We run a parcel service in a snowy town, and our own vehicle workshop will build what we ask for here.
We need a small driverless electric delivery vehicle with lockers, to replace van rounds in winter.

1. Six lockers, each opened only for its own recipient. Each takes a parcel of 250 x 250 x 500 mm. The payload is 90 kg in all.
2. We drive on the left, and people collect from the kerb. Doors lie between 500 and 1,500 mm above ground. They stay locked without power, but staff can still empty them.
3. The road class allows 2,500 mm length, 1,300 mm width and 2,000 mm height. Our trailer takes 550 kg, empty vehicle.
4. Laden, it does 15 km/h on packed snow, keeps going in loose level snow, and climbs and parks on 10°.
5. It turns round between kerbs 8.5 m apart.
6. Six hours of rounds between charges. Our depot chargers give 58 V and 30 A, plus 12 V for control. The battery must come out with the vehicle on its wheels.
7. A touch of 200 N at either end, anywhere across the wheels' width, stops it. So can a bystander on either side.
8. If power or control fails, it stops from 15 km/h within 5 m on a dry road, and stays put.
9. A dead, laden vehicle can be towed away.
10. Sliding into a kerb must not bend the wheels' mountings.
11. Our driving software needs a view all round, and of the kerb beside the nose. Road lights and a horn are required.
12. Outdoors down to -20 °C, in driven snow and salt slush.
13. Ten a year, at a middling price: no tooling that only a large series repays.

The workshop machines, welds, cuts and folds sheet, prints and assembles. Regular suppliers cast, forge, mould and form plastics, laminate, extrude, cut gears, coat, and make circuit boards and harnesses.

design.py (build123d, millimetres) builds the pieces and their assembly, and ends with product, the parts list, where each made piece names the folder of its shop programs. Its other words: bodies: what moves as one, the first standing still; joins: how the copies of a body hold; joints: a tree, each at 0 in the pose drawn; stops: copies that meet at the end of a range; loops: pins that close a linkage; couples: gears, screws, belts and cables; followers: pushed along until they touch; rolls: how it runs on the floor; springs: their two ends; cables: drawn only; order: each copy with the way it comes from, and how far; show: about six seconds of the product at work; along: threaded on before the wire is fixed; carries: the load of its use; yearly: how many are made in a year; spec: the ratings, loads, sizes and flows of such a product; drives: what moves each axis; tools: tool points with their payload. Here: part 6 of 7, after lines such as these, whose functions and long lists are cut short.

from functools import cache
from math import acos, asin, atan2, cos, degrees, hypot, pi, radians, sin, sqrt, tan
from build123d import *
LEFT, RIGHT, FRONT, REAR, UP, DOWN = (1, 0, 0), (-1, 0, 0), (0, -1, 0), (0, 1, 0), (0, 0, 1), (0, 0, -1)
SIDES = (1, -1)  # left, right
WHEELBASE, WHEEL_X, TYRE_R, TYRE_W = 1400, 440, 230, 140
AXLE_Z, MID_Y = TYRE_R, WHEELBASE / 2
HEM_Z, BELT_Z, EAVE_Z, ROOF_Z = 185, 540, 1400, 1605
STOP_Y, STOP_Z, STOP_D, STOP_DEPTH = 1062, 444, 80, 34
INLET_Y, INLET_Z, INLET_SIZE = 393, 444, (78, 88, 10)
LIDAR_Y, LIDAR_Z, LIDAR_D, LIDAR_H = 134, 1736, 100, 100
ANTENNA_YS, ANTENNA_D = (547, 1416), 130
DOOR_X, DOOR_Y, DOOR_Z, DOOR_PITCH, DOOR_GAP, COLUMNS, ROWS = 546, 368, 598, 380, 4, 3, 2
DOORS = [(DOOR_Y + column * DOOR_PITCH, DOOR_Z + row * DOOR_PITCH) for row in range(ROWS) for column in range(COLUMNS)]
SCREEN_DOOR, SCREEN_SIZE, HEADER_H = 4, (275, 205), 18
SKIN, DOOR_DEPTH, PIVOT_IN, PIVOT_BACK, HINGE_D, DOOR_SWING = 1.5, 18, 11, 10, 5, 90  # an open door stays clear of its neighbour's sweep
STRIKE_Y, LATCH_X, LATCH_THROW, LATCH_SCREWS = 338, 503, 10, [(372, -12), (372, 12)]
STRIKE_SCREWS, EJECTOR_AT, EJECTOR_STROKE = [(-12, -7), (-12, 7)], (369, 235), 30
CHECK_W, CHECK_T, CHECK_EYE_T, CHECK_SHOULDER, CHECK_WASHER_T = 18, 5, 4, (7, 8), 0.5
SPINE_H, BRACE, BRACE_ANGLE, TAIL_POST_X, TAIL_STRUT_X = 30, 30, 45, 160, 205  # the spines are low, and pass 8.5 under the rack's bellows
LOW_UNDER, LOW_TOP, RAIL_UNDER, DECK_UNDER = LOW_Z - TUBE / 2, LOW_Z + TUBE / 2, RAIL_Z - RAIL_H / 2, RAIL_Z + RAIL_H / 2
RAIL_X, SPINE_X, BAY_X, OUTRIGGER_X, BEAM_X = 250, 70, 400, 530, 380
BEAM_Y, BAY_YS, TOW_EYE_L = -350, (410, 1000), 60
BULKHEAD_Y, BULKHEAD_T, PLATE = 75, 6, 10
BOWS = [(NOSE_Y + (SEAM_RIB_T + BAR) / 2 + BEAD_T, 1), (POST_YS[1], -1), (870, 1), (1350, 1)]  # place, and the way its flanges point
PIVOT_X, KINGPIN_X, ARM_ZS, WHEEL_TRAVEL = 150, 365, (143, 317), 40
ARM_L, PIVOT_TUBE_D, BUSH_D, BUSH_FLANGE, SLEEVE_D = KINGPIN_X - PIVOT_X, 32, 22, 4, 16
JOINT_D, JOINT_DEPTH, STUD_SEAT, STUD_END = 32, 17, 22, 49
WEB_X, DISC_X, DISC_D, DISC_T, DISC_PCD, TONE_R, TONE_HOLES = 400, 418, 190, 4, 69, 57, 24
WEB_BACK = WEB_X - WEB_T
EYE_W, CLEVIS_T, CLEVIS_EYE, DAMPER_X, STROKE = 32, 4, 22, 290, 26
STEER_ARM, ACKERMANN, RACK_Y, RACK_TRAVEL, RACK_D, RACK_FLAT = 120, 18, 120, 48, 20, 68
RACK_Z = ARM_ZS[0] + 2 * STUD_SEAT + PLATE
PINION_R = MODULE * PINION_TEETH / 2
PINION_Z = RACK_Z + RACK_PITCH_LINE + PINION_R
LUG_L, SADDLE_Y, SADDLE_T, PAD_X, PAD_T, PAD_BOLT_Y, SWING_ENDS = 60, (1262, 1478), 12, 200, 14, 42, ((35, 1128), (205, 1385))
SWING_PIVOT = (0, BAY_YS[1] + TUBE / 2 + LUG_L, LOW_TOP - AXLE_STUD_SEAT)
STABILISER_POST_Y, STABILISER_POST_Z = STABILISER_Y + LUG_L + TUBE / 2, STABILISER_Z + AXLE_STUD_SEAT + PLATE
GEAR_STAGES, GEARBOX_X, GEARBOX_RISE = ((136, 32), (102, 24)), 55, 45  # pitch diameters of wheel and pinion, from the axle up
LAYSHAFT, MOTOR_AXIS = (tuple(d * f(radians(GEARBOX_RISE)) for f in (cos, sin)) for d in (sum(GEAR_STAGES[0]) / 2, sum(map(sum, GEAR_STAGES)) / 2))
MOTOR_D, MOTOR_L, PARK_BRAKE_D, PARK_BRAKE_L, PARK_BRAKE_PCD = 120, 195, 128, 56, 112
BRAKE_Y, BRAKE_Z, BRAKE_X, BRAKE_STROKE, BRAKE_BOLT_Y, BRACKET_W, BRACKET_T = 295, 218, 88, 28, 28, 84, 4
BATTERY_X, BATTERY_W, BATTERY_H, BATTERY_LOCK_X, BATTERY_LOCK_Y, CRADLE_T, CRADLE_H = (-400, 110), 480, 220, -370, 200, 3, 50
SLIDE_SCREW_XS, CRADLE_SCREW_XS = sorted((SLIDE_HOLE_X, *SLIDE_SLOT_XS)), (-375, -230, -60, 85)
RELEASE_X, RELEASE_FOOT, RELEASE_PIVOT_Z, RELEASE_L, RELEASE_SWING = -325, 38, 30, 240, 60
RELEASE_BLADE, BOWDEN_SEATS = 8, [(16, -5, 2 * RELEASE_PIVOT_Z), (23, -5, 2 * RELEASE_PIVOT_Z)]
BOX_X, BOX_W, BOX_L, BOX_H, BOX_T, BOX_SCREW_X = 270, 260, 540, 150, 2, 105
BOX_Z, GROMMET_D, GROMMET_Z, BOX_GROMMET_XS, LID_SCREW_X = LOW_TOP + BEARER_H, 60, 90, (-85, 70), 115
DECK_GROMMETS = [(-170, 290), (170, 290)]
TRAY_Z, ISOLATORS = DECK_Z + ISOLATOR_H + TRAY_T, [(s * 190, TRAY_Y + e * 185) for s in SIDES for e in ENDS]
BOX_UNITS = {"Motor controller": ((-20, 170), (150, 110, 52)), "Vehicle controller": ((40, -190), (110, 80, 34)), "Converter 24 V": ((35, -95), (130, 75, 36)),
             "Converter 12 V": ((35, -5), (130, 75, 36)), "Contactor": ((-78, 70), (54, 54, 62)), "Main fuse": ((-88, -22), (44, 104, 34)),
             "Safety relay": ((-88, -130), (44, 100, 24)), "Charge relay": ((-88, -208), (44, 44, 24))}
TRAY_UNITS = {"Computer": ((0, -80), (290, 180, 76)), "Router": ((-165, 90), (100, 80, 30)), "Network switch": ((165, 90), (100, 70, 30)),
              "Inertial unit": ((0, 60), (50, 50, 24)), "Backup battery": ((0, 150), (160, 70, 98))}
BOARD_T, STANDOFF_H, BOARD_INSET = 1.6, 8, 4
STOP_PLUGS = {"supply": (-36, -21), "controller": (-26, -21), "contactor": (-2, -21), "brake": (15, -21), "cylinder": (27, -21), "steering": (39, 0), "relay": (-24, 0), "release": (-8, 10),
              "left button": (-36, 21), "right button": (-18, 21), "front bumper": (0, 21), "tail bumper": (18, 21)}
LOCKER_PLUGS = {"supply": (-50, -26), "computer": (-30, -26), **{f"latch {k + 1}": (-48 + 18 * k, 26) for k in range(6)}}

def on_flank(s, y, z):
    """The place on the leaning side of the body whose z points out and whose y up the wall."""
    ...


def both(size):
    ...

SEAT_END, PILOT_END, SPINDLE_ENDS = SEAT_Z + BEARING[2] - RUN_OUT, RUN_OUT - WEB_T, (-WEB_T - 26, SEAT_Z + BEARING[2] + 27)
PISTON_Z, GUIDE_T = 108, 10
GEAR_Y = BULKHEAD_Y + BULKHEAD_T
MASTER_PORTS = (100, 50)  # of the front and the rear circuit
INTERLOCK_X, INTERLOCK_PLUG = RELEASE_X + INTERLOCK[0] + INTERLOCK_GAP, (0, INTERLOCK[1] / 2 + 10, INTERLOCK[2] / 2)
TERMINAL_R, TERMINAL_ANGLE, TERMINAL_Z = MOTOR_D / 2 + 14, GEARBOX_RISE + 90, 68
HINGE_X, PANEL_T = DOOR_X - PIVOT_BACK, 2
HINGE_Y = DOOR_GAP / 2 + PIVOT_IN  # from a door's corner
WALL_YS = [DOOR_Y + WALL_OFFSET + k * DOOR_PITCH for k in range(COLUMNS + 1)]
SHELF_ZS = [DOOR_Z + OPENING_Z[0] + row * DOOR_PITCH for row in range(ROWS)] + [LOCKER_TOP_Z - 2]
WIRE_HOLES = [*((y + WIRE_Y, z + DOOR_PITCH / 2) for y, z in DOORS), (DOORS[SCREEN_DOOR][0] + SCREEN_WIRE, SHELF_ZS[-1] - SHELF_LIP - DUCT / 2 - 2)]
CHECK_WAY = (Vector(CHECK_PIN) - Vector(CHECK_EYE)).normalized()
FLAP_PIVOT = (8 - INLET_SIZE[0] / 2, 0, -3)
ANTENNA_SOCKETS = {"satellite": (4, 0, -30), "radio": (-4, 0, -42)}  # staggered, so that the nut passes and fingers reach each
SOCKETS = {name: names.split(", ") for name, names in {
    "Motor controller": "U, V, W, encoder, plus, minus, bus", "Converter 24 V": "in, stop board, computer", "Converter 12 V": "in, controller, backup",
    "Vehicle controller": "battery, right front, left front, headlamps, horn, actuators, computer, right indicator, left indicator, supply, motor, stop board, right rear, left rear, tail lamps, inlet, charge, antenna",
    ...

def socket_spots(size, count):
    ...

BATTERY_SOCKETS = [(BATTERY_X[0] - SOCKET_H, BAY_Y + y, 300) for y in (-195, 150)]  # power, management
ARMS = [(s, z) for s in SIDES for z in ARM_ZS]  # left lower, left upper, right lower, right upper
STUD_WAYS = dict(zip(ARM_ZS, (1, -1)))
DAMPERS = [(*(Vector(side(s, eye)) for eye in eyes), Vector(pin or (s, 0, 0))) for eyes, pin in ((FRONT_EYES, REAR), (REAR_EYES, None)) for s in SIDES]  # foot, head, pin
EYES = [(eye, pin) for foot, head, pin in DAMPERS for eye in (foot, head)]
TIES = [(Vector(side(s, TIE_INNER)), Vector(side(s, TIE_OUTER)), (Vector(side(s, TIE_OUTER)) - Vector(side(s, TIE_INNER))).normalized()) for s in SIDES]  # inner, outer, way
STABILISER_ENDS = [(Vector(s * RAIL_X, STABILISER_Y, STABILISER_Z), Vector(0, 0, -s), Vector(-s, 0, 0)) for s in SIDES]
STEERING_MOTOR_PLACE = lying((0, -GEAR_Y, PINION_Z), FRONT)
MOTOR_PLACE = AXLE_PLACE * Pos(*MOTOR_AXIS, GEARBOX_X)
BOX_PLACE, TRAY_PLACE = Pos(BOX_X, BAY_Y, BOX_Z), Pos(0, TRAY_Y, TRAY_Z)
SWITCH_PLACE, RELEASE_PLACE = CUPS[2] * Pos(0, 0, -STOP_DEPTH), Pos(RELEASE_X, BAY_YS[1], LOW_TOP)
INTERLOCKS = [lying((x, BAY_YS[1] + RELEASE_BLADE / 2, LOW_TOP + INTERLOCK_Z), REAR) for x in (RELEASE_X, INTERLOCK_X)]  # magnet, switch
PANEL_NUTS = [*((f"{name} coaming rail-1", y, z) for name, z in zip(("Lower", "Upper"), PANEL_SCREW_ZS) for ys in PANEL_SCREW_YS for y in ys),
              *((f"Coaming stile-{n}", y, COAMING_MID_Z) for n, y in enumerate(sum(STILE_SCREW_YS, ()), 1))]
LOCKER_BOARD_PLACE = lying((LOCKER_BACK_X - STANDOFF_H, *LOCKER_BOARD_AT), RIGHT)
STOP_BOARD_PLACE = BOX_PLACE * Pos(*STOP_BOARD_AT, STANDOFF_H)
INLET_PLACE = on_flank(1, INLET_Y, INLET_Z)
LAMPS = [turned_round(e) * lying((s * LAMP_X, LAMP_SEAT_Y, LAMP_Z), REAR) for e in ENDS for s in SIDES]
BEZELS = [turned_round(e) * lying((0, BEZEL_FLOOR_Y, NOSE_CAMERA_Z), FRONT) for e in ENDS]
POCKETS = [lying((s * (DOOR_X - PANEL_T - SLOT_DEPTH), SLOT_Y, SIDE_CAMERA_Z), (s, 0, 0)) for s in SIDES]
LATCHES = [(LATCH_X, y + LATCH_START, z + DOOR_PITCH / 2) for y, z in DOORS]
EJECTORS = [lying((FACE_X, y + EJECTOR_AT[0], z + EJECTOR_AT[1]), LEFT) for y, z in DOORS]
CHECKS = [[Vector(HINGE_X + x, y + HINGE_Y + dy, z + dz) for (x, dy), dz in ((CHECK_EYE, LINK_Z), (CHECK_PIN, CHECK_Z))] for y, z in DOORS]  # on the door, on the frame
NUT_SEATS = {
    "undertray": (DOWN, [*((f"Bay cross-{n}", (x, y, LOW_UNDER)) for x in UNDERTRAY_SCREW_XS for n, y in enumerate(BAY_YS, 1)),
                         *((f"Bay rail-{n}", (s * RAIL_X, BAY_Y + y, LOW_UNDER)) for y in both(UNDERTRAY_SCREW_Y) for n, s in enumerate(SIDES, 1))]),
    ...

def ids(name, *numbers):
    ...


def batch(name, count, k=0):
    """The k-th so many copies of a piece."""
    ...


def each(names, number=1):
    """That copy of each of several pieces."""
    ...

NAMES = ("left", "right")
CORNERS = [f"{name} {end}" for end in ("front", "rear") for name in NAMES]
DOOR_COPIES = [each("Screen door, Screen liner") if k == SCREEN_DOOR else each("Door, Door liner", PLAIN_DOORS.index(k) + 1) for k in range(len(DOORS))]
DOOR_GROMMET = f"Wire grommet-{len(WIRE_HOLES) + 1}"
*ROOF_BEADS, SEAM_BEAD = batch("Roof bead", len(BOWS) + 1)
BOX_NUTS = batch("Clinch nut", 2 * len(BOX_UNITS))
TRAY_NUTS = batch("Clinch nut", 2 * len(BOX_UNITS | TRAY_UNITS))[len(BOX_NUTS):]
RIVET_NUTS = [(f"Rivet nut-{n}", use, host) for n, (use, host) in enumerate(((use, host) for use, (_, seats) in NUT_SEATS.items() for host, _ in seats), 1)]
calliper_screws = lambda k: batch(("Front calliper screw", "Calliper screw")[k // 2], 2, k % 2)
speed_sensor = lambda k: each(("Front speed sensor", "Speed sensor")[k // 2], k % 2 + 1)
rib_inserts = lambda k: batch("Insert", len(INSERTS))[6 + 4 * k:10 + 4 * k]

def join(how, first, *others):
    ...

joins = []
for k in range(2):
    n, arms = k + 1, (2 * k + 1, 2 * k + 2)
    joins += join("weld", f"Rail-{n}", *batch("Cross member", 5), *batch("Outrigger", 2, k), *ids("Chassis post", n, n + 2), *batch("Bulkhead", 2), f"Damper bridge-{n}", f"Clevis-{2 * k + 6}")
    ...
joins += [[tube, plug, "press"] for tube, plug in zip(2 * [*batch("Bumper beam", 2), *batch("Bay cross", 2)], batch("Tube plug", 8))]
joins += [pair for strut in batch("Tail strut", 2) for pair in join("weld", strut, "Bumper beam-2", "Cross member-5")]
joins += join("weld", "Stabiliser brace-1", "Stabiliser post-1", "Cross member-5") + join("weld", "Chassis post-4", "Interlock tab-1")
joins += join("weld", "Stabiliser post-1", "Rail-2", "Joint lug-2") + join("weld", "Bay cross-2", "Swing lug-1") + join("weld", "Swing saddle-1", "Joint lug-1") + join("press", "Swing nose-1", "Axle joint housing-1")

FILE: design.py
joins += [[f"{lamp}-{n}", f"{lamp} lens-{n}", "glue"] for lamp in ("Headlamp", "Tail lamp") for n in (1, 2)]
joins += [[f"Rim-{n}", f"Wheel cover-{n}", "snap"] for n in range(1, 5)] + join("press", "Steering housing-1", "Housing cap-1")
joins += join("glue", "Deck-1", *batch("Rail", 2), *batch("Cross member", 5), *batch("Outrigger", 4)) + join("glue", "Left side panel-1", *batch("Body post", 2)) + join("glue", "Power lid-1", "Lid gasket-1")
joins += [[host, nut, "crimp"] for nut, _, host in RIVET_NUTS] + join("crimp", "Power box-1", *batch("Lid nut", 4)) + join("crimp", "Sill-1", *batch("Plug nut", COLUMNS))
# Grommets are buttoned into their holes, standoffs and clinch nuts are clinched, and inserts are set hot; all stand as pressed
joins += join("press", "Power box-1", *batch("Grommet", 4), *batch("Standoff", 4), *BOX_NUTS) + join("press", "Deck-1", *batch("Grommet", 2, 2)) + join("press", "Computer tray-1", *TRAY_NUTS)
joins += join("press", "Lidar bridge-1", "Mast grommet-1") + join("press", "Locker back-1", *batch("Wire grommet", len(WIRE_HOLES)), *batch("Standoff", 4, 1))
joins += [pair for k, host in enumerate((*batch("Hatch block", 2), "Pedestal-1")) for pair in join("press", host, *batch("Insert", 2, k))]
joins += join("weld", "Face frame-1", *batch("Hinge lug", 9), *batch("Check rail", len(DOORS))) + join("glue", "Locker cleat-1", "Locker back-1", "Locker bearer-1")
joins += join("glue", "Face frame-1", *each("Floor bar, Eave bar, Sill"), "Body post-3", *batch("Door gasket", len(DOORS)), *batch("Long header", 2), *batch("Short header", 2))
for k in range(COLUMNS * len(SHELF_ZS)):
    joins += join("glue", f"Locker shelf-{k + 1}", "Face frame-1", "Locker back-1", *ids("Locker wall", k // len(SHELF_ZS) + 1, k // len(SHELF_ZS) + 2))
for k, (pan, liner) in enumerate(DOOR_COPIES):  # a rib is bonded to its pan with epoxy, which cures in the powder oven
    joins += join("weld", liner, pan, f"Door rib-{k + 1}") + join("glue", pan, f"Door rib-{k + 1}") + join("press", pan, *batch("Hinge bush", 2, k)) + join("press", liner, *batch("Strike nut", 2, k))
joins += join("glue", "Left skirt-1", "Charge inlet-1") + join("glue", "Right skirt-1", *batch("Hatch block", 2)) + join("glue", "Nose cap-1", "Nose eave rib-1") + join("weld", "Mast tube-1", "Mast foot-1", "Mast head-1")
joins += join("glue", "Roof-1", *ROOF_BEADS, "Tail eave rib-1") + join("glue", "Seam rib-1", SEAM_BEAD, *each("Roof, Nose cap")) + join("glue", "Roof bow-1", SEAM_BEAD)
joins += [[bow, bead, "glue"] for bow, bead in zip(batch("Roof bow", len(BOWS)), ROOF_BEADS)] + join("glue", "Lidar bridge-1", "Mast shim-1")
joins += join("glue", "Right skirt-1", "Stop cup-3") + join("weld", "Tail bumper plate-1", *batch("Bumper spacer", 4)) + join("press", "Screen liner-1", DOOR_GROMMET)
joins += [[f"Wire duct-{k + 1}", f"Locker wall-{k % COLUMNS + 2}", "glue"] for k in range(len(DOORS))] + join("glue", f"Wire duct-{len(WIRE_HOLES)}", f"Locker wall-{SCREEN_DOOR % COLUMNS + 1}")
joins += [[f"Check rail-{k + 1}", f"Check washer-{2 * k + 1}", "glue"] for k in range(len(DOORS))]

# The coaming's welds are dressed flush under the seals, and it is bedded in sealant all round.
joins += [pair for rail in each("Lower coaming rail, Upper coaming rail") for pair in join("weld", rail, *batch("Coaming stile", 4))]
joins += join("glue", "Lower coaming rail-1", "Floor bar-2") + join("glue", "Upper coaming rail-1", "Eave bar-2", *each("Drip strip, Side panel seal, Service panel seal"))
joins += [[host, f"Panel nut-{n}", "crimp"] for n, (host, _, _) in enumerate(PANEL_NUTS, 1)]


def joint(name, kind, on, moves, point, axis, reach=None, **more):
    return {"name": name, "type": kind, "on": on, "moves": moves, "at": tuple(point), "axis": tuple(axis), **({"range": reach} if reach else {}), **more}


def loop(first, second, point, axis=None):
    return {"between": [first, second], "at": tuple(point), **({"axis": tuple(axis)} if axis else {"type": "ball", "axis": UP})}


ARM_SWING = degrees(asin(WHEEL_TRAVEL / ARM_L))
LOCK = (29.9, 23.3)  # of the inner and the outer wheel
PINION_TURN = degrees(RACK_TRAVEL / PINION_R)
AXLE_PITCH, AXLE_ROLL = degrees(WHEEL_TRAVEL / (WHEELBASE - SWING_PIVOT[1])), degrees(WHEEL_TRAVEL / WHEEL_X)
on_gearbox = lambda spot: (0, WHEELBASE + spot[0], AXLE_Z + spot[1])

joints = [joint("steering", "hinge", "chassis", "pinion", (0, RACK_Y, PINION_Z), FRONT, both(PINION_TURN)),
          joint("rack", "slide", "chassis", "rack", (0, RACK_Y, RACK_Z), LEFT, both(RACK_TRAVEL)),
          joint("rear suspension", "ball", "chassis", "rear axle", SWING_PIVOT, REAR, {"tilt": both(1), "lean": both(AXLE_PITCH), "turn": both(AXLE_ROLL)}),
          joint("stabiliser", "ball", "chassis", "stabiliser", STABILISER_ENDS[1][0], LEFT)]
loops = [loop("stabiliser", "rear axle", STABILISER_ENDS[0][0])]
for k, (s, name) in enumerate(zip(SIDES, NAMES)):
    joints += [joint(f"{name} front suspension", "hinge", "chassis", f"{name} lower arm", (s * PIVOT_X, 0, ARM_ZS[0]), (0, -s, 0), both(ARM_SWING), holds_by=each("Damper spring, Damper rod", k + 1)),
               joint(f"{name} upper arm", "hinge", "chassis", f"{name} upper arm", (s * PIVOT_X, 0, ARM_ZS[1]), (0, -s, 0)),
               joint(f"{name} kingpin", "ball", f"{name} lower arm", f"{name} knuckle", (s * KINGPIN_X, 0, ARM_ZS[0]), UP,
                     {"turn": sorted((s * LOCK[0], -s * LOCK[1])), "tilt": both(ARM_SWING), "lean": both(ARM_SWING)}),
               joint(f"{name} tie rod", "ball", "rack", f"{name} tie rod", TIES[k][0], TIES[k][2]),
               joint(f"{name} front wheel", "hinge", f"{name} knuckle", f"{name} front wheel", (s * WHEEL_X, 0, AXLE_Z), LEFT),
               joint(f"{name} rear wheel", "hinge", "rear axle", f"{name} rear wheel", (s * WHEEL_X, WHEELBASE, AXLE_Z), LEFT)]
    loops += [loop(f"{name} upper arm", f"{name} knuckle", (s * KINGPIN_X, 0, ARM_ZS[1])), loop(f"{name} tie rod", f"{name} knuckle", TIES[k][1])]
for k, (corner, (foot, head, pin)) in enumerate(zip(CORNERS, DAMPERS)):
    way = (head - foot).normalized()
    joints += [joint(f"{corner} damper eye", "hinge", f"{NAMES[k]} lower arm", f"{corner} damper", foot, pin) if k < 2 else joint(f"{corner} damper eye", "ball", "rear axle", f"{corner} damper", foot, way),
               joint(f"{corner} damper", "slide", f"{corner} damper", f"{corner} damper rod", foot + way * PISTON_Z, way, both(STROKE))]
    loops += [loop(f"{corner} damper rod", "chassis", head, pin if k < 2 else None)]
joints += [joint("drive axle", "hinge", "rear axle", "differential", on_gearbox((0, 0)), LEFT),
           joint("layshaft", "hinge", "rear axle", "layshaft", on_gearbox(LAYSHAFT), LEFT),
           joint("motor rotor", "hinge", "rear axle", "motor rotor", on_gearbox(MOTOR_AXIS), LEFT),
           joint("brake cylinder", "slide", "chassis", "brake rod", (0, BRAKE_Y, BRAKE_Z), LEFT, (0, BRAKE_STROKE)),
           joint("brake release", "hinge", "chassis", "release lever", (RELEASE_X, BAY_YS[1], LOW_TOP + RELEASE_PIVOT_Z), FRONT, (0, RELEASE_SWING), holds_by=each("Release lever, Release base")),
           joint("lidar scan", "hinge", "chassis", "lidar rotor", (0, LIDAR_Y, LIDAR_Z + LIDAR_H / 2), UP),
           joint("charge flap", "hinge", "chassis", "charge flap", (INLET_PLACE * Pos(FLAP_PIVOT)).position, -Plane(INLET_PLACE).y_dir, (0, 90), holds_by=each("Charge flap, Charge inlet"))]
for k, (y, z) in enumerate(DOORS):
    joints += [joint(f"latch {k + 1}", "slide", "chassis", f"latch {k + 1}", LATCHES[k], REAR, (0, LATCH_THROW)),
               joint(f"door {k + 1}", "hinge", "chassis", f"door {k + 1}", (HINGE_X, y + HINGE_Y, z + DOOR_PITCH / 2), DOWN, (0, DOOR_SWING), after={f"latch {k + 1}": LATCH_THROW},
                     holds_by=[f"Check washer-{2 * k + 2}", f"Check link-{k + 1}"]),
               joint(f"door check {k + 1}", "hinge", f"door {k + 1}", f"door check {k + 1}", CHECKS[k][0], UP),
               joint(f"ejector {k + 1}", "slide", "chassis", f"ejector {k + 1}", EJECTORS[k].position, LEFT, (-2, EJECTOR_STROKE))]
    loops += [{**loop(f"door check {k + 1}", "chassis", CHECKS[k][1] - Vector(0, 0, CHECK_SHOULDER[1] / 2), UP), "type": "slot", "along": tuple(CHECK_WAY)}]

couples = [{"follows": "rack", "drive": "steering", "ratio": radians(PINION_R), "between": each("Rack, Pinion")},
           # In a bend the differential lets the two wheels part evenly from its own speed; here both turn with it
           *({"follows": f"{name} rear wheel", "drive": "drive axle", "ratio": 1, "between": [f"Half shaft-{k + 1}", "Differential-1"], "unit": True} for k, name in enumerate(NAMES)),
           {"follows": "layshaft", "drive": "drive axle", "ratio": -GEAR_STAGES[0][0] / GEAR_STAGES[0][1], "between": each("Layshaft, Differential"), "unit": True},
           {"follows": "motor rotor", "drive": "layshaft", "ratio": -GEAR_STAGES[1][0] / GEAR_STAGES[1][1], "between": each("Input pinion, Layshaft"), "unit": True}]

# The drive runs 15 km/h at most. Without a pause it gives 565 N at the tyres up to 11.5 km/h, and 430 N at 15; laden, level loose snow asks 535 N, and packed snow 270.
# Its peak of 1700 N climbs 10 degrees laden, where the tyres grip.
# In a bend the vehicle controller limits speed and steering angle together to 0.25 g sideways, which is 9 km/h at full lock.
# The steering pushes the rack with 2.3 kN at most. The brake cylinder raises 53 bar, for 245 N m at a front wheel;
# its spring alone raises 35 bar, for 2400 N from all four tyres, against the 930 N of that slope.
drives = [{"joint": "drive axle", "by": each("Motor stator, Motor rotor"), "rated": 130, "peak": 390, "speed": 1040, "brake": True},
          {"joint": "steering", "by": each("Steering motor, Steering output"), "rated": 15, "peak": 30, "speed": 270},
          {"joint": "brake cylinder", "by": each("Brake cylinder, Brake rod"), "rated": 1500, "peak": 2000, "speed": 95},
          {"joint": "lidar scan", "by": each("Lidar base, Lidar rotor"), "rated": 0.02, "peak": 0.05, "speed": 7200},
          *({"joint": f"latch {n}", "by": each("Latch case, Latch bolt", n), "rated": 50, "peak": 60, "speed": 50} for n in range(1, len(DOORS) + 1))]


def put(names, way=None, travel=60):
    """One step: these copies come in from that way, or along a path of several moves."""
    step = {"put": [names] if isinstance(names, str) else names}
    if isinstance(way, list):
        return {**step, "path": [tuple(move) for move in way]}
    return {**step, "from": tuple(way), "travel": travel} if way else step


def singly(names, way, travel=60):
    return [put(name, way, travel) for name in names]


def group(name, *steps):
    return {"group": name, "steps": list(steps)}


def nut_steps(*uses):
    return [put(nut, NUT_SEATS[use][0], 25) for nut, use, _ in RIVET_NUTS if use in uses]


def by(way, distance):
    return Vector(way) * distance


OUT, IN, NORMALS = (LEFT, RIGHT), (RIGHT, LEFT), [Plane(on_flank(s, 0, BELT_Z)).z_dir for s in SIDES]


def arm_group(n, plate):
    stud, out = (0, 0, STUD_WAYS[ARMS[n - 1][1]]), OUT[(n - 1) // 2]
    return group(f"arm {n}", put(f"Pivot tube-{n}"), put(plate, out), *([put(f"Clevis-{n}", UP)] if stud[2] > 0 else []),
                 *(put(bush, way) for bush, way in zip(batch("Pivot bush", 2, n - 1), (FRONT, REAR))), put(f"Pivot sleeve-{n}", FRONT, 170),
                 put(each("Ball joint housing, Ball joint stud", n), by(stud, -1), 80))


def damper_steps(k):
    return [put([*each("Damper body, Damper rod, Damper spring, Helper spring", k + 1), *batch("Damper ball", 2, k)], UP, 300), *eye_steps(2 * k + 1)]


def eye_steps(n):
    return [put(f"Damper bolt-{n}", -EYES[n - 1][1], 65), put(f"Damper nut-{n}", EYES[n - 1][1], 25)]


def hub_steps(k):
    out, inward, n = OUT[k % 2], IN[k % 2], k % 2 + 1
    hub_start = [put(f"Front hub-{n}"), put(each("Hub bearing outer, Hub bearing inner", n), inward)] if k < 2 else [put(f"Rear hub-{n}")]
    return [*([put(f"Hub key-{n}", by(REAR, SIDES[k % 2]), 30)] if k > 1 else []),
            group(f"hub {k + 1}", *hub_start, put(f"Brake disc-{k + 1}", inward), put(batch("Disc screw", 4, k), inward)),
            put(f"@hub {k + 1}", out, 100), put(f"Hub washer-{k + 1}", out), put(f"Hub nut-{k + 1}", out),
            put(f"Calliper-{k + 1}", [by(FRONT, 5), by(FRONT, 60)]), put(calliper_screws(k), inward, 30), put(speed_sensor(k), inward, 35)]


def corner_steps(k):
    n, out, inward, (lower, upper), way = k + 1, OUT[k], IN[k], (2 * k + 1, 2 * k + 2), TIES[k][2]
    return [put(each("Rack joint socket, Rack joint stud", n), out, 200), put(f"Rack bellows-{n}", out, 200), put(f"Tie rod-{n}", way),
            group(f"rod end {n}", put(each("Rod end housing, Rod end stud", n)), put(f"Rod end jam nut-{n}", -way)), put(f"@rod end {n}", way),
            group(f"knuckle {n}", put(f"Knuckle web-{n}"), put(each("Knuckle lug, Steering arm", n), inward), put(f"Spindle-{n}", out), put(f"Spindle washer-{n}", inward), put(f"Spindle nut-{n}", inward),
                  *hub_steps(k)),
            arm_group(lower, f"Lower wishbone-{n}"), arm_group(upper, f"Upper wishbone-{n}"),
            group(f"corner {n}", put(f"@knuckle {n}"), put(f"@arm {lower}", DOWN, 100), put(f"Ball joint nut-{lower}", [by(UP, 19), by(inward, 60)]), *damper_steps(k),
                  put(f"@arm {upper}", UP, 200), put(f"Ball joint nut-{upper}", [by(DOWN, 19), by(inward, 35), by(FRONT, 80)])),
            put(f"@corner {n}", [by(DOWN, 30), by(out, 400)]), put(ids("Pivot bolt", lower, upper), FRONT, 190), *singly(ids("Pivot nut", lower, upper), REAR, 25), *eye_steps(upper),
            put(f"Rod end nut-{n}", DOWN, 25)]


def lamp_steps(k):
    inward = (REAR, FRONT)[k]
    return [put(each("Left lamp bucket, Right lamp bucket", k + 1), inward),
            *(put(each(("Headlamp, Headlamp lens", "Tail lamp, Tail lamp lens")[k], n), inward, 80) for n in (1, 2)), put(batch("Lamp screw", 6, k), inward, 30)]


def camera_steps(k, out):
    return [put(each("Camera, Camera lens", k + 1), out), put(batch("Camera screw", 2, k), by(out, -1), 30)]


def end_group(k):
    end, out, inward = ("nose", "tail")[k], (FRONT, REAR)[k], (REAR, FRONT)[k]
    strips = [step for j in range(2) for step in (put(f"Indicator strip-{j + 1}", NORMALS[j]), put([*batch("Strip clip", 3, j), f"Strip cap-{j + 1}"], NORMALS[j]))]
    return group(end, put(each(f"{end.title()} belt rib")), put(rib_inserts(k), DOWN, 20), put(batch("Pillar web", 2, k), UP),
                 put(each(f"{end.title()} eave rib"), UP), put(f"Eave cleat-{k + 1}", UP), put(("Front window-1", "Tail panel-1")[k], out),
                 *(put(f"{name.title()} {end} pillar-1", way) for name, way in zip(NAMES, OUT)), put([*batch("Seam strip", 2, k), *batch("Window cleat", 2, k)], inward, 150),
                 put(f"Camera bezel-{k + 1}", inward, 150), *camera_steps(k, out),
                 put(batch("Light sensor", 2, k), out), *(strips if k == 0 else []))


def door_steps(k):
    pan, liner = DOOR_COPIES[k]
    screen = [put(each("Screen case, Screen glass"), LEFT), put([*batch("Screen screw", 4), DOOR_GROMMET], RIGHT, 30)] if k == SCREEN_DOOR else []
    return [group(f"door {k + 1}", put(liner), put([f"Door rib-{k + 1}", *batch("Strike nut", 2, k)], LEFT), put(pan, LEFT), put(f"Door strike-{k + 1}", RIGHT), put(batch("Strike screw", 2, k), RIGHT, 20),
                  *(put(bush, way, 20) for bush, way in zip(batch("Hinge bush", 2, k), (DOWN, UP))), *screen, put(f"Check link-{k + 1}", UP), put(f"Check pin-{2 * k + 1}", DOWN, 20)),
            {**put(f"@door {k + 1}", LEFT, 80), "aside": {f"Latch bolt-{k + 1}": tuple(by(REAR, LATCH_THROW))}},
            group(f"check pin {k + 1}", put(f"Check pin-{2 * k + 2}"), put(f"Check spring-{k + 1}", UP, 20), put(f"Check washer-{2 * k + 2}", UP, 20)), put(f"@check pin {k + 1}", DOWN, 20)]


def side_panel_steps(k):
    n, out, inward = k + 1, OUT[k], IN[k]
    return [group(f"side panel {n}", put(f"{NAMES[k].title()} side panel-1"), put(f"Recess liner-{n}", inward, 250), put(f"Recess ceiling-{n}", UP),
                  put(f"Range sensor-{n}", UP), put(batch("Range sensor screw", 2, k), UP, 30), put(f"Camera pocket-{n}", inward), *camera_steps(k + 2, out)),
            put(f"@side panel {n}", out, 250)]


def skirt_steps(k):
    n, normal = k + 1, NORMALS[k]
    blocks = [step for j in range(2) for step in (group(f"hatch block {j + 1}", put(f"Hatch block-{j + 1}"), put(batch("Insert", 2, j), normal, 20)), put(f"@hatch block {j + 1}", -normal))]
    switch = [put("Stop cup-3", -normal), put("Service switch-1", normal, 100), put("Switch nut-3", -normal)]
    return [group(f"skirt {n}", put(f"{NAMES[k].title()} skirt-1"), put([f"Skirt bead-{n}", *batch("Stay bead", 2, k)], -normal),
                  put([*each("Stop cup, Skirt rail", n), *batch("Skirt stay", 2, k)], -normal), put(f"Stop button-{n}", normal, 100),
                  put(f"Switch nut-{n}", -normal), *([*blocks, *switch] if k else [put(each("Charge inlet, Charge flap"), -normal)])),
            put(f"@skirt {n}", OUT[k], 300), put([*batch("Skirt screw", 3, k), *batch("Stay screw", 2, k)], DOWN, 30)]


order = [
    # Chassis
    put(batch("Bay rail", 2)), put("Bay cross-1", FRONT), put("Bay cross-2", REAR), put(batch("Spine", 2), FRONT), put("Bulkhead-2", FRONT, 450), put(batch("Damper bridge", 2), UP),
    put("Bulkhead-1", FRONT, 300), put("Bumper beam-1", FRONT), put([*batch("Chassis post", 6), "Brake bracket-1"], UP),
    put([*batch("Brake tie", 2), *batch("Box bearer", 2), *batch("Slide carrier", 2), "Swing lug-1"], UP),
    put(batch("Rail", 2), UP), put(batch("Cross member", 5), UP, 100), put(batch("Outrigger", 4), UP, 100), put([*ids("Chassis post", 7, 8), "Stabiliser post-1", *ids("Clevis", 2, 4, 6, 8)], DOWN),
    put("Stabiliser brace-1", DOWN), put("Joint lug-2", DOWN), put("Bumper beam-2", DOWN), put(batch("Tail strut", 2), REAR, 200), put("Interlock tab-1", RIGHT),
    put(batch("Rail sleeve", 8), UP, 70), put(batch("Beam sleeve", 4), FRONT), put(batch("Beam sleeve", 4, 1), REAR),
    put(batch("Tow eye", 2), DOWN), put([*batch("End liner stay", 4), *batch("Front liner stay", 2), *batch("Rear liner stay", 2)], UP),
    *nut_steps("undertray", "release", "front legs", "rear legs", "stays", "box", "horn", "switches"), *(put(batch("Tube plug", 4, k), OUT[k], 20) for k in range(2)),
    # Steering gear and front corners
    group("pinion", put("Pinion-1"), put(each("Pinion bearing outer, Pinion bearing inner", 1), FRONT)),
    group("steering gear", put("Steering housing-1"), put(each("Pinion bearing outer, Pinion bearing inner", 2), FRONT, 90), *(put(f"Rack bush-{k + 1}", OUT[k]) for k in range(2)),
          put("Rack-1", LEFT, 200), put("@pinion", FRONT, 90), put("Housing cap-1", REAR, 20)),
    put("@steering gear", [by(REAR, 40), by(UP, 400)]), put(batch("Housing screw", 4), REAR, 82), put("Universal joint-1", FRONT, 160), put("Cross pin-2", LEFT, 30),
    put(each("Steering motor, Steering output"), [by(FRONT, 40), by(UP, 400)]), put(batch("Steering motor screw", 4), FRONT, 30), put("Cross pin-1", LEFT, 30),
    *corner_steps(0), *corner_steps(1),
    # Rear axle
    group("swing frame", put("Swing nose-1"), put(batch("Swing tube", 2), UP), put(batch("Swing saddle", 2), UP), put(ids("Clevis", 5, 7), UP), put("Joint lug-1", DOWN),
          put(each("Axle joint housing, Axle joint stud"), DOWN, 100)),
    group("transaxle", put([*each("Transaxle case, Differential, Layshaft, Input pinion"), *batch("Half shaft", 2)]), *hub_steps(2), *hub_steps(3)),
    group("motor", put(each("Motor stator, Motor rotor")), put(each("Parking brake, Parking disc"), LEFT), put(batch("Parking brake screw", 3), LEFT, 70)),
    *(group(f"stabiliser end {k + 1}", put(each("Stabiliser end, Stabiliser stud", k + 1)), put(f"Stabiliser jam nut-{k + 1}", IN[k])) for k in range(2)),
    group("stabiliser", put("Stabiliser rod-1"), *(put(f"@stabiliser end {k + 1}", OUT[k]) for k in range(2))),
    group("rear axle", put("@swing frame"), put("@stabiliser", UP), *singly(each("Stabiliser washer, Stabiliser nut"), DOWN, 30), put("@transaxle", UP, 200), put(batch("Axle bolt", 4), UP, 30),
          put("@motor", [by(LEFT, 26), by(UP, 250)]), *singly(batch("Motor screw", 4), LEFT, 30), *damper_steps(2), *damper_steps(3)),
    put("@rear axle", DOWN, 400), *singly([*each("Axle joint washer, Axle joint nut"), *each("Stabiliser washer, Stabiliser nut", 2)], UP, 30), *eye_steps(6), *eye_steps(8),
    # Brakes, supply and front bumper
    put(each("Brake cylinder, Brake rod"), [by(RIGHT, 80), by(UP, 60), by(RIGHT, 300)]), put(batch("Cylinder bolt", 2, 1), LEFT, 25),
    put(each("Master cylinder, Master piston, Push rod"), [by(LEFT, 122), by(UP, 60), by(LEFT, 300)]), put(batch("Cylinder bolt", 2), RIGHT, 25),
    put(each("Release base, Release lever"), RIGHT, 150), *singly(batch("Release screw", 2), [by(UP, 90), by(FRONT, 60), by(UP, 400)]),
    put(each("Interlock magnet, Interlock switch"), REAR, 30), put(batch("Interlock screw", 4), REAR, 30),
    group("power box", put("Power box-1"), put([*batch("Standoff", 4), *BOX_NUTS], DOWN, 20), put(batch("Grommet", 2), FRONT, 20), put(batch("Grommet", 2, 1), REAR, 20), put(each(", ".join(BOX_UNITS)), UP, 150),
          put(batch("Box unit screw", 2 * len(BOX_UNITS)), UP, 150), put("Stop board-1", UP, 150), put(batch("Board screw", 4), UP, 150),
          *(put(batch("Lid nut", 2, k), way, 25) for k, way in enumerate((FRONT, REAR)))),
    put("@power box", LEFT, 300), put(batch("Sealing washer", 4), UP, 160), put(batch("Box screw", 4), UP, 160),
    group("lid", put("Power lid-1"), put("Lid gasket-1", DOWN, 30)), put("@lid", [by(UP, 30), by(LEFT, 300)]),
    *(step for k, way in enumerate((FRONT, REAR)) for step in singly(batch("Lid screw", 2, k), [by(way, 70), by(UP, 300)])),
    *(step for k, way in enumerate((REAR, FRONT)) for step in (put(each("Battery slide, Battery runner", k + 1), RIGHT, 750), put(batch("Slide screw", len(SLIDE_SCREW_XS), k), way, 40))),
    put("Battery cradle-1", [by(UP, 70), by(RIGHT, 750)]),
    *(step for k, way in enumerate((REAR, FRONT)) for step in singly(batch("Cradle screw", len(CRADLE_SCREW_XS), k), [by(way, 30), by(UP, 60), by(RIGHT, 750)])),
    put("Undertray-1", DOWN), put(batch("Undertray washer", 12), DOWN, 30), put(batch("Undertray screw", 12), DOWN, 30),
    put("Horn-1", REAR), put("Horn screw-1", REAR, 30), *singly(batch("Bumper switch", 2), UP), *singly(batch("Switch screw", 2), UP, 30),
    put("Front bumper plate-1", FRONT), put(batch("Bumper bolt", 4), REAR), *singly(each("Front sensing tube, Front bumper"), FRONT, 100), *(put(f"Bumper plug-{k + 1}", OUT[k]) for k in range(2)),
    # Deck, upper frame and wheels
    group("deck", put("Deck-1"), *nut_steps("liners", "skirts"), put(batch("Arch liner", 4), DOWN), put([*batch("Grommet", 2, 2), *batch("Isolator", 4)], UP, 30),
          put([*batch("Liner screw", 8), *batch("Isolator nut", 4)], DOWN, 30)),
    put("@deck", UP, 400), put(batch("Liner screw", 8, 1), REAR, 30), put(batch("Liner screw", 8, 2), FRONT, 30),
    group("upper frame", put(batch("Floor bar", 2)), put(batch("Cross bar", 2), UP), put(["Locker bearer-1", *batch("Cross sleeve", 4), *batch("Bar sleeve", 4), *batch("Body post", 6)], UP),
          put(batch("Eave bar", 2), UP), put(batch("Roof bow", len(BOWS)), UP), put("Lidar bridge-1", UP), *nut_steps("eave ribs", "mast")),
    put("@upper frame", UP), put("Mast grommet-1", DOWN, 20), *singly([*batch("Cross bolt", 4), *batch("Frame bolt", 4)], UP, 140), *singly(batch("Frame nut", 8), DOWN, 25),
    *(step for k in range(4) for step in (put(each("Rim, Tyre", k + 1), OUT[k % 2], 200), put(batch("Wheel bolt", 4, k), OUT[k % 2]), put(f"Wheel cover-{k + 1}", OUT[k % 2]))),
    group("computer tray", put("Computer tray-1"), put(TRAY_NUTS, DOWN, 20), put(each(", ".join(TRAY_UNITS)), UP), put(batch("Tray unit screw", 2 * len(TRAY_UNITS)), UP, 100)),
    put("@computer tray", UP, 100), put(batch("Tray screw", 4), UP, 30),
    # Aprons and tail bumper
    group("front apron", put("Front apron-1"), *lamp_steps(0)), put("@front apron", FRONT, 450), group("tail apron", put("Tail apron-1"), *lamp_steps(1)), put("@tail apron", REAR, 450),
    group("tail bumper", put("Tail bumper plate-1"), put(batch("Bumper spacer", 4), FRONT), *singly(each("Tail sensing tube, Tail bumper"), REAR, 100), *(put(f"Bumper plug-{k + 3}", IN[k]) for k in range(2))),
    put("@tail bumper", REAR, 100), put(batch("Tail bumper bolt", 4), FRONT, 95),
    # Lockers
    group("lockers", put("Face frame-1"), put([*batch("Hinge lug", 9), *batch("Check rail", len(DOORS))], RIGHT), *(put(each("Latch case, Latch bolt", n), RIGHT) for n in range(1, len(DOORS) + 1)),
          put(batch("Latch screw", 2 * len(DOORS)), LEFT, 30), *(put(each("Ejector case, Ejector pin", n), LEFT, 80) for n in range(1, len(DOORS) + 1)), put(batch("Ejector nut", len(DOORS)), RIGHT, 80),
          group("sill", put("Sill-1"), put(batch("Plug nut", COLUMNS), UP, 20)), put("@sill", LEFT), put(batch("Door gasket", len(DOORS)), LEFT), put(batch("Check washer", 2 * len(DOORS))[::2], DOWN, 20),
          put(["Long header-1", "Short header-1"], UP), put(["Long header-2", "Short header-2"], UP), *(step for k in range(len(DOORS)) for step in door_steps(k)),
          put(batch("Hinge rod", COLUMNS), DOWN, 850), put(batch("Hinge plug", COLUMNS), DOWN, 20),
          put(batch("Locker shelf", 9), RIGHT), put(batch("Locker wall", COLUMNS + 1), RIGHT, 700), put(batch("Wire duct", len(WIRE_HOLES)), RIGHT, 700),
          group("locker back", put("Locker back-1"), put(batch("Standoff", 4, 1), LEFT, 20), put(["Locker board-1", *batch("Wire grommet", len(WIRE_HOLES))], RIGHT), put(batch("Board screw", 4, 1), RIGHT, 30)), put("@locker back", RIGHT)),
    put("@lockers", LEFT, 750), put("Locker cleat-1", [by(RIGHT, 20), by(UP, 60), by(RIGHT, 550)]),
    group("coaming", put("Lower coaming rail-1"), *singly(batch("Coaming stile", 4), UP), put("Upper coaming rail-1", UP), put("Drip strip-1", UP),
          put([*batch("Panel nut", len(PANEL_NUTS)), *each("Side panel seal, Service panel seal")], RIGHT, 30)),
    put("@coaming", RIGHT, 100),
    # Shells above the belt, and the roof's sensors
    *side_panel_steps(0),
    *(step for k, end in enumerate(("nose", "tail")) for step in (end_group(k), put(f"@{end}", (FRONT, REAR)[k], 450), put(batch("Belt rib screw", 4, k), DOWN, 450), put(batch("Eave rib screw", 2, k), UP, 30))),
    put([*ROOF_BEADS, "Mast shim-1"], UP), put(SEAM_BEAD, FRONT), put("Seam rib-1", [by(FRONT, 5), by(UP, 250)]),
    group("roof", put("Roof-1"), *(put(each("Antenna base, Antenna dome", n), UP) for n in (1, 2)), put(batch("Antenna nut", 2), DOWN, 30)), put("@roof", UP, 250), put("Nose cap-1", UP, 250),
    group("mast", put("Mast foot-1"), put("Mast tube-1", UP), put("Mast head-1", UP), put(each("Lidar base, Lidar window, Lidar cap, Lidar rotor"), UP), put(batch("Lidar screw", 3), DOWN, 140)),
    put("@mast", UP), put(batch("Mast screw", 4), UP, 30),
    group("pedestal", put("Pedestal-1"), put(batch("Insert", 2, 2), DOWN, 20)), put("@pedestal", UP, 250), *(put(screw, [by(DOWN, 400), by(RIGHT, 750)]) for screw in batch("Pedestal screw", 2)),
    # What comes off for service goes on last
    put("Battery-1", [by(UP, CRADLE_H), by(RIGHT, 750)]), put(batch("Battery bolt", 2), DOWN, 30), *skirt_steps(0), *skirt_steps(1), put("Battery hatch-1", RIGHT), put(batch("Hatch screw", 4), NORMALS[1], 30),
    *side_panel_steps(1), put("Service panel-1", RIGHT), put(batch("Panel screw", len(PANEL_NUTS)), RIGHT),
]

# ---------------------------------------------------------------- cables and brake lines
# Rails; none is over 60 V, and the chassis carries no current, so nothing needs an earth
#   48 V, 60 A rated and 120 A for seconds: battery, service switch, 100 A fuse, contactor, motor controller, and back over the minus bar, on 16 mm2 cores.
#     Branch fuses, ahead of the contactor: 10 A for the steering motor, 7.5 A for the brake cylinder, 10 A for each converter, and 40 A for charging.
#     The charge inlet (30 A) is dead without a plug. The charger's own 12 V closes the charge relay, through a contact that makes last and breaks first, so that a flat pack is charged
#     with all else off; its management warms and guards the cells. While the pilot or the relay's auxiliary contact is closed, the vehicle controller keeps the stop loops open.
#   24 V, 15 A from its converter: stop board (safety relay 0.2 A, contactor 0.3 A, brake cylinder's magnet 0.4 A, parking brake 1.6 A) and computer (5 A, with lidar, cameras and range sensors).
#   12 V, 25 A from its converter: vehicle controller (lamps 6 A, horn 3 A) and backup battery. This feeds router, network switch (screen 1 A) and locker board (2 A, one latch at a time),
#     so that lockers can be opened by radio without 48 V. Its outputs go off with the service switch's auxiliary contact, and under 11.5 V.
# Drivers and inputs
#   Drive motor: three phase cores from the motor controller, which also reads its encoder.
#   Parking brake: released by the stop board while the safety relay is on and a 12 V output of the vehicle controller is high. That goes low after 10 s at rest, with the stop loops still closed.
#   Steering motor and brake cylinder: drivers and absolute encoders in their cases, on the vehicle controller's CAN bus. Lidar: its own scan driver.
#   Wheel speed sensors, battery management, charge pilot, the charge relay's auxiliary contact, lamps, indicators and horn: vehicle controller. Latches and door switches: locker board, on the router's RS-485 port.
#   Antennas: each has two elements with a socket of their own. The satellite elements feed the computer's receiver; the front radio element serves the router, and the rear one the remote control.
#   Stop buttons, bumper switches, the release lever's interlock and the vehicle controller's watchdog: each has a contact in both loops of the safety relay. When one opens, the contactor and the brake cylinder's magnet
#     drop at once, and its spring brakes all four wheels. The steering works for 3 s more; then it loses its enable, and the parking brake sets.
#     The relay starts again only on the falling edge of a reset pulse, which passes the contactor's mirror contact.
# But for battery, fuse and phase leads, a cable is a sheath with all its cores. Brake hoses, Bowden cables, the bumpers' air lines and the latches' release cords are listed as cables too,
# and the clips that hold them all to the frame are not drawn

RED, SHEATH, PHASE, DATA, LOOP, HOSE = "#c0281e rubber", "black rubber", "#e8741c rubber", "#2f62b5 rubber", "#e6c229 rubber", "#4a4d50 rubber"
BEND = 3.2  # diameters
to = dict


def cable(d, finish, *way):
    """A cable round corners: each is a point, or the coordinates that change. After the name of a body it hangs slack to the next point, which that body carries."""
    runs, through = [("chassis", [])], []
    for step in way:
        if isinstance(step, str):
            runs.append((step, []))
        else:
            points = runs[-1][1]
            points.append(Vector(*(step.get(axis, value) for axis, value in zip("xyz", points[-1]))) if isinstance(step, dict) else Vector(step))
    for body, points in runs:
        legs = [(b - a).normalized() for a, b in zip(points, points[1:])]
        stops = [(points[0], legs[0])]
        for corner, before, after in zip(points[1:], legs, legs[1:]):
            reach = BEND * d * tan(radians(before.get_angle(after)) / 2)
            stops += [(corner - before * reach, before), (corner + after * reach, after)]
        through += [[body, [round(v, 1) for v in point], [round(v, 3) for v in heading]] for point, heading in [*stops, (points[-1], legs[-1])]]
    return {"d": d, "finish": finish, "through": through}


def point_on(place, *point):
    return (place * Pos(*point)).position


def socket(unit, name):
    if unit == "Stop board":
        return point_on(STOP_BOARD_PLACE, *STOP_PLUGS[name], BOARD_T)
    (x, y), size = (BOX_UNITS | TRAY_UNITS)[unit]
    place = BOX_PLACE * Pos(x, y, BOX_T) if unit in BOX_UNITS else TRAY_PLACE * Pos(x, y)
    return point_on(place, *socket_spots(size, len(SOCKETS[unit]))[SOCKETS[unit].index(name)])


def into(plug, z):
    """Up to a height, across, and down into a socket."""
    return to(z=z), to(x=plug.X, y=plug.Y), plug


def jumper(d, finish, first, second, z):
    return cable(d, finish, socket(*first), *into(socket(*second), z))


def leaving(plug, grommet, column, row):
    """From a socket in the power box, over its units, out through a place in a grommet, to the foot of the riser outside."""
    end, x, pitch, riser_y = grommet
    gate = point_on(BOX_PLACE, x + column * pitch, end * (BOX_L / 2 - 28), GROMMET_Z + row * pitch)
    return plug, to(z=max(gate.Z + 12, OVER_UNITS + 6 * row + 2 * column)), gate, to(y=riser_y - end * row * pitch)


def front_signal(unit, name, column, row):
    return *leaving(socket(unit, name), FRONT_SIGNAL, column, row), to(z=LOOM_Z + 8 * column)


def over_upper_arm(k, rise):
    """Each free span starts on the axis of the joint that it crosses, so that neither steering nor springing pulls on it:
    from the upper arm's pivot, clipped along the arm's back to the kingpin's axis, and in a loop ahead of that down to the knuckle."""
    s, z, name = SIDES[k], ARM_ZS[1], NAMES[k]
    back, crown = z + PLATE / 2 + rise, z + JOINT_DEPTH + 1 + rise
    return (to(y=GEAR_Y + 45 + rise), to(x=s * PIVOT_X, z=z + rise),
            f"{name} upper arm", (s * (PIVOT_X + 85), 52, back), to(x=s * (KINGPIN_X - 65)), (s * KINGPIN_X, 22, crown), to(y=0),
            f"{name} knuckle", (s * (KINGPIN_X - rise), -100, AXLE_Z + 20), to(z=AXLE_Z))


def to_battery(plug):
    """Over the battery, and down into a socket behind the hatch."""
    return to(y=plug.Y), to(x=plug.X - 45), to(z=plug.Z), plug


def under_tail_cross(s):
    """From beside a rail, down under the cross member behind the motor, inboard of the strut."""
    return to(y=STABILISER_POST_Y - 45), to(x=s * (TAIL_STRUT_X - BRACE), z=UNDER_CROSS)


def riser(name, z):
    """From the computer to the lockers' front wall, and up it."""
    return socket("Computer", name), to(z=TRAY_Z + 160), to(y=WALL_YS[0] - 8), to(z=z)


def to_antenna(k, element):
    plug = Vector(0, ANTENNA_YS[k], ROOF_Z) + ANTENNA_SOCKETS[element]
    return to(y=plug.Y), to(x=plug.X), plug


def to_locker_board(name, x):
    plug = point_on(LOCKER_BOARD_PLACE, *LOCKER_PLUGS[name], BOARD_T)
    return to(x=x), to(y=plug.Y, z=plug.Z), plug

OVER_UNITS, LOOM_Z, RAIL_LANE, UNDER_CROSS = BOX_Z + 118, 412, RAIL_X - 35, RAIL_UNDER - 14
FRONT_POWER, FRONT_SIGNAL = (-1, BOX_GROMMET_XS[0], 13, 386), (-1, BOX_GROMMET_XS[1], 8, 356)  # end of the box, x, pitch of the cables, y of their riser
REAR_POWER, REAR_SIGNAL = (1, BOX_GROMMET_XS[0], 11, 1050), (1, BOX_GROMMET_XS[1], 8, STOP_Y)
CONTROLLER, DECK_X, DECK_Y = "Vehicle controller", *DECK_GROMMETS[1]
PACK_POWER, PACK_DATA = map(Vector, BATTERY_SOCKETS)
SWITCH_POLES = [point_on(SWITCH_PLACE, x, 0, -45) for x in both(5)]
INLET_PLUG, INTERLOCK_SOCKET = point_on(INLET_PLACE, 0, 0, -60), point_on(INTERLOCKS[1], *INTERLOCK_PLUG)
STEERING_PLUG = point_on(STEERING_MOTOR_PLACE, -31, 135, 44)
CYLINDER_PLUG = Vector(-BRAKE_X - 22, BRAKE_Y, BRAKE_Z + 54)
LAMP_PLUGS = [point_on(place, 0, 0, 42) for place in LAMPS]
CAMERA_PLUGS = [point_on(place, 0, 0, -10) for place in BEZELS + POCKETS]
MOTOR_Y, MOTOR_Z, ENCODER_X = WHEELBASE + MOTOR_AXIS[0], AXLE_Z + MOTOR_AXIS[1], GEARBOX_X + MOTOR_L + PARK_BRAKE_L + 20
BRAKE_LEVER = point_on(MOTOR_PLACE, 95, 0, MOTOR_L + 22)

# Supply
cables = [
    cable(9, RED, SWITCH_POLES[0], to(x=PACK_POWER.X - 45), to(y=PACK_POWER.Y - 6), to(z=PACK_POWER.Z), to(x=PACK_POWER.X)),
    cable(9, SHEATH, *leaving(socket("Main fuse", "minus in"), FRONT_POWER, -0.5, 1), to(z=LOOM_Z + 22), to(x=48), *to_battery(PACK_POWER + (0, 6, 0))),
    cable(9, RED, *leaving(socket("Main fuse", "in"), FRONT_POWER, 0.5, 1), to(z=LOOM_Z + 34), to(x=-190), to(y=SWITCH_POLES[1].Y), SWITCH_POLES[1]),
    cable(3, SHEATH, point_on(SWITCH_PLACE, 0, 7, -45), to(x=-400, z=LOOM_Z + 50), to(y=DECK_Y - 12), to(x=-DECK_X), *into(socket("Backup battery", "key"), TRAY_Z + 150)),
    jumper(9, RED, ("Main fuse", "out"), ("Contactor", "in"), OVER_UNITS - 12), jumper(9, RED, ("Contactor", "out"), ("Motor controller", "plus"), OVER_UNITS - 12),
    jumper(9, SHEATH, ("Main fuse", "minus out"), ("Motor controller", "minus"), OVER_UNITS),
    jumper(6, SHEATH, ("Main fuse", "24 V"), ("Converter 24 V", "in"), OVER_UNITS - 24), jumper(6, SHEATH, ("Main fuse", "12 V"), ("Converter 12 V", "in"), OVER_UNITS - 45),
    jumper(6, SHEATH, ("Converter 12 V", "controller"), (CONTROLLER, "supply"), OVER_UNITS - 22), jumper(4, SHEATH, ("Converter 24 V", "stop board"), ("Stop board", "supply"), OVER_UNITS - 52),
    cable(9, PHASE, *leaving(socket("Charge relay", "inlet"), FRONT_POWER, 1.5, 0), to(z=INLET_PLUG.Z), to(y=INLET_Y - 73), to(x=INLET_PLUG.X - 70), to(y=INLET_Y), INLET_PLUG),
    cable(3, DATA, *front_signal(CONTROLLER, "inlet", 1.5, -1), to(x=INLET_PLUG.X - 30), to(y=INLET_Y - 12, z=INLET_PLUG.Z), to(x=INLET_PLUG.X)),
    jumper(9, PHASE, ("Charge relay", "out"), ("Main fuse", "charge"), OVER_UNITS - 38), jumper(3, SHEATH, (CONTROLLER, "charge"), ("Charge relay", "monitor"), OVER_UNITS - 56),
    cable(3, SHEATH, *leaving(socket("Charge relay", "coil"), FRONT_POWER, -1.5, 0), to(z=INLET_PLUG.Z + 12), to(y=INLET_Y - 85), to(x=INLET_PLUG.X - 45), to(y=INLET_Y), to(x=INLET_PLUG.X)),
    cable(5, DATA, *front_signal(CONTROLLER, "battery", 1.5, 1), to(x=30), *to_battery(PACK_DATA)),
    cable(7, SHEATH, *leaving(socket("Converter 24 V", "computer"), FRONT_POWER, 0.5, 0), to(z=LOOM_Z - 20), to(x=7 - DECK_X), to(y=DECK_Y + 8), *into(socket("Computer", "supply"), TRAY_Z + 145)),
    cable(7, SHEATH, *leaving(socket("Converter 12 V", "backup"), FRONT_POWER, -0.5, 0), to(z=LOOM_Z - 32), to(x=-7 - DECK_X), to(y=DECK_Y + 8), *into(socket("Backup battery", "in"), TRAY_Z + 135)),
    jumper(4, SHEATH, ("Backup battery", "router"), ("Router", "supply"), TRAY_Z + 125), jumper(4, SHEATH, ("Backup battery", "switch"), ("Network switch", "supply"), TRAY_Z + 125),
]

# Drive, steering and brake cylinder
for column, phase in zip((-1, 0, 1), "UVW"):
    terminal = MOTOR_PLACE * Rot(0, 0, TERMINAL_ANGLE) * Pos(TERMINAL_R, 0, TERMINAL_Z + 16 * column)
    elbow = point_on(terminal, 30, 0, 0)
    cables += [cable(8, PHASE, *leaving(socket("Motor controller", phase), REAR_POWER, column, 0.5), to(z=OVER_UNITS + 20),
                     "rear axle", elbow + (0, -100, 35), elbow + by(FRONT, 65), elbow, terminal.position)]
cables += [
    cable(5, DATA, *leaving(socket("Motor controller", "encoder"), REAR_POWER, -0.5, -0.5), to(z=OVER_UNITS),
          "rear axle", (PAD_X - 30, WHEELBASE - 70, MOTOR_Z - 45), to(z=MOTOR_Z - 10), to(y=WHEELBASE + 15), to(x=ENCODER_X + 20), to(y=MOTOR_Y), to(x=ENCODER_X)),
    cable(5, SHEATH, *leaving(socket("Stop board", "brake"), REAR_POWER, 0.5, -0.5), to(z=OVER_UNITS),
          "rear axle", (PAD_X - 20, WHEELBASE - 70, MOTOR_Z - 35), to(z=MOTOR_Z), to(y=WHEELBASE), to(x=GEARBOX_X + MOTOR_L + PARK_BRAKE_L / 2), to(y=MOTOR_Y - PARK_BRAKE_D / 2)),
    jumper(4, DATA, (CONTROLLER, "motor"), ("Motor controller", "bus"), OVER_UNITS + 20),
    cable(8, PHASE, *leaving(socket("Main fuse", "steering"), FRONT_POWER, 0.5, -1), to(z=STEERING_PLUG.Z + 7), to(x=-65), to(y=STEERING_PLUG.Y), to(x=STEERING_PLUG.X)),
    cable(7, PHASE, *leaving(socket("Main fuse", "brake"), FRONT_POWER, -0.5, -1), to(z=STEERING_PLUG.Z - 10), to(x=-78), to(y=BRAKE_Y + 7), to(z=CYLINDER_PLUG.Z), to(x=CYLINDER_PLUG.X)),
    cable(4, DATA, *front_signal(CONTROLLER, "actuators", -1.5, -1), to(x=-85), to(y=BRAKE_Y - 5), to(z=CYLINDER_PLUG.Z + 5), to(x=CYLINDER_PLUG.X)),
    cable(4, DATA, CYLINDER_PLUG + (0, -5, -5), to(x=-55), to(z=STEERING_PLUG.Z - 7), to(y=STEERING_PLUG.Y), to(x=STEERING_PLUG.X)),
    cable(4, LOOP, *front_signal("Stop board", "cylinder", -0.5, 2), to(x=-95), to(y=BRAKE_Y), to(z=CYLINDER_PLUG.Z + 10), to(x=CYLINDER_PLUG.X)),
    cable(4, LOOP, *front_signal("Stop board", "steering", 0.5, 2), to(x=-48), to(y=STEERING_PLUG.Y + 8), to(z=STEERING_PLUG.Z), to(x=STEERING_PLUG.X)),
    # Bowden cables of the release lever
    cable(5, HOSE, point_on(RELEASE_PLACE, *BOWDEN_SEATS[0]), to(z=UNDER_CROSS - 4), to(y=BRAKE_Y + 25), to(x=-BRAKE_X - 186), to(y=BRAKE_Y, z=BRAKE_Z), to(x=-BRAKE_X - 162)),
    cable(5, HOSE, point_on(RELEASE_PLACE, *BOWDEN_SEATS[1]), to(z=LOOM_Z), to(y=STOP_Y + 20), to(x=85), to(y=STOP_Y + 70), to(z=MOTOR_Z),
          "rear axle", (85, WHEELBASE - 60, MOTOR_Z - 30), to(z=MOTOR_Z + 80), to(y=BRAKE_LEVER.Y), to(z=BRAKE_LEVER.Z), BRAKE_LEVER),
]

# Wheel speed sensors and brake lines: one chamber of the master cylinder feeds both front callipers, and the other both rear ones
FRONT_PORT_X, REAR_PORT_X = (BRAKE_X + z for z in MASTER_PORTS)
for k, (s, name) in enumerate(zip(SIDES, NAMES)):
    sensor_x, nipple_x = s * (WEB_X - PLATE - 10), s * (WEB_X - 12)
    cables += [
        cable(4, SHEATH, *front_signal(CONTROLLER, f"{name} front", -0.5 + k, -1), to(x=s * 120), to(y=190), to(z=ARM_ZS[1]), *over_upper_arm(k, 9),
              to(x=s * (WEB_X + SPINDLE_ENDS[0] - 12), y=TONE_R), to(x=s * (WEB_BACK - 10))),
        cable(4, SHEATH, *leaving(socket(CONTROLLER, f"{name} rear"), REAR_SIGNAL, -1 + k, 1), to(z=360 + 8 * k), to(x=s * 120), to(z=250),
              "rear axle", (s * 122, 1185, AXLE_Z - 32), to(z=AXLE_Z - 12), to(y=1218), to(x=s * 335), to(z=AXLE_Z + 50), to(y=WHEELBASE + TONE_R), to(z=AXLE_Z), to(x=sensor_x)),
        cable(5, HOSE, (FRONT_PORT_X + 3 * s, BRAKE_Y - 24, BRAKE_Z), to(y=BRAKE_Y - 60 + 10 * k), to(z=ARM_ZS[1]), to(x=s * 105), *over_upper_arm(k, 4), to(x=nipple_x)),
        cable(5, HOSE, (REAR_PORT_X + 3 * s, BRAKE_Y + 24, BRAKE_Z), to(y=BRAKE_Y + 42), to(z=UNDER_CROSS), *([to(x=-REAR_PORT_X)] if k else []), to(y=BAY_YS[1] + 35), to(z=250),
              "rear axle", (s * 140, 1190, AXLE_Z - 25), to(z=AXLE_Z), to(y=1230), to(x=s * 350), to(y=WHEELBASE - 100), to(x=nipple_x)),
    ]

# Stop circuit, with the bumpers' sensing tubes
cables += [jumper(4, LOOP, ("Stop board", "contactor"), ("Contactor", "coil"), OVER_UNITS - 24), jumper(4, LOOP, ("Stop board", "controller"), (CONTROLLER, "stop board"), OVER_UNITS - 12),
           jumper(6, LOOP, ("Stop board", "relay"), ("Safety relay", "stop board"), OVER_UNITS - 32)]
for k, (s, name) in enumerate(zip(SIDES, NAMES)):
    button = point_on(on_flank(s, STOP_Y, STOP_Z), 0, 0, -STOP_DEPTH - 48)
    cables += [cable(5, LOOP, *leaving(socket("Stop board", f"{name} button"), REAR_SIGNAL, 1 - k, 0), to(z=button.Z), button)]
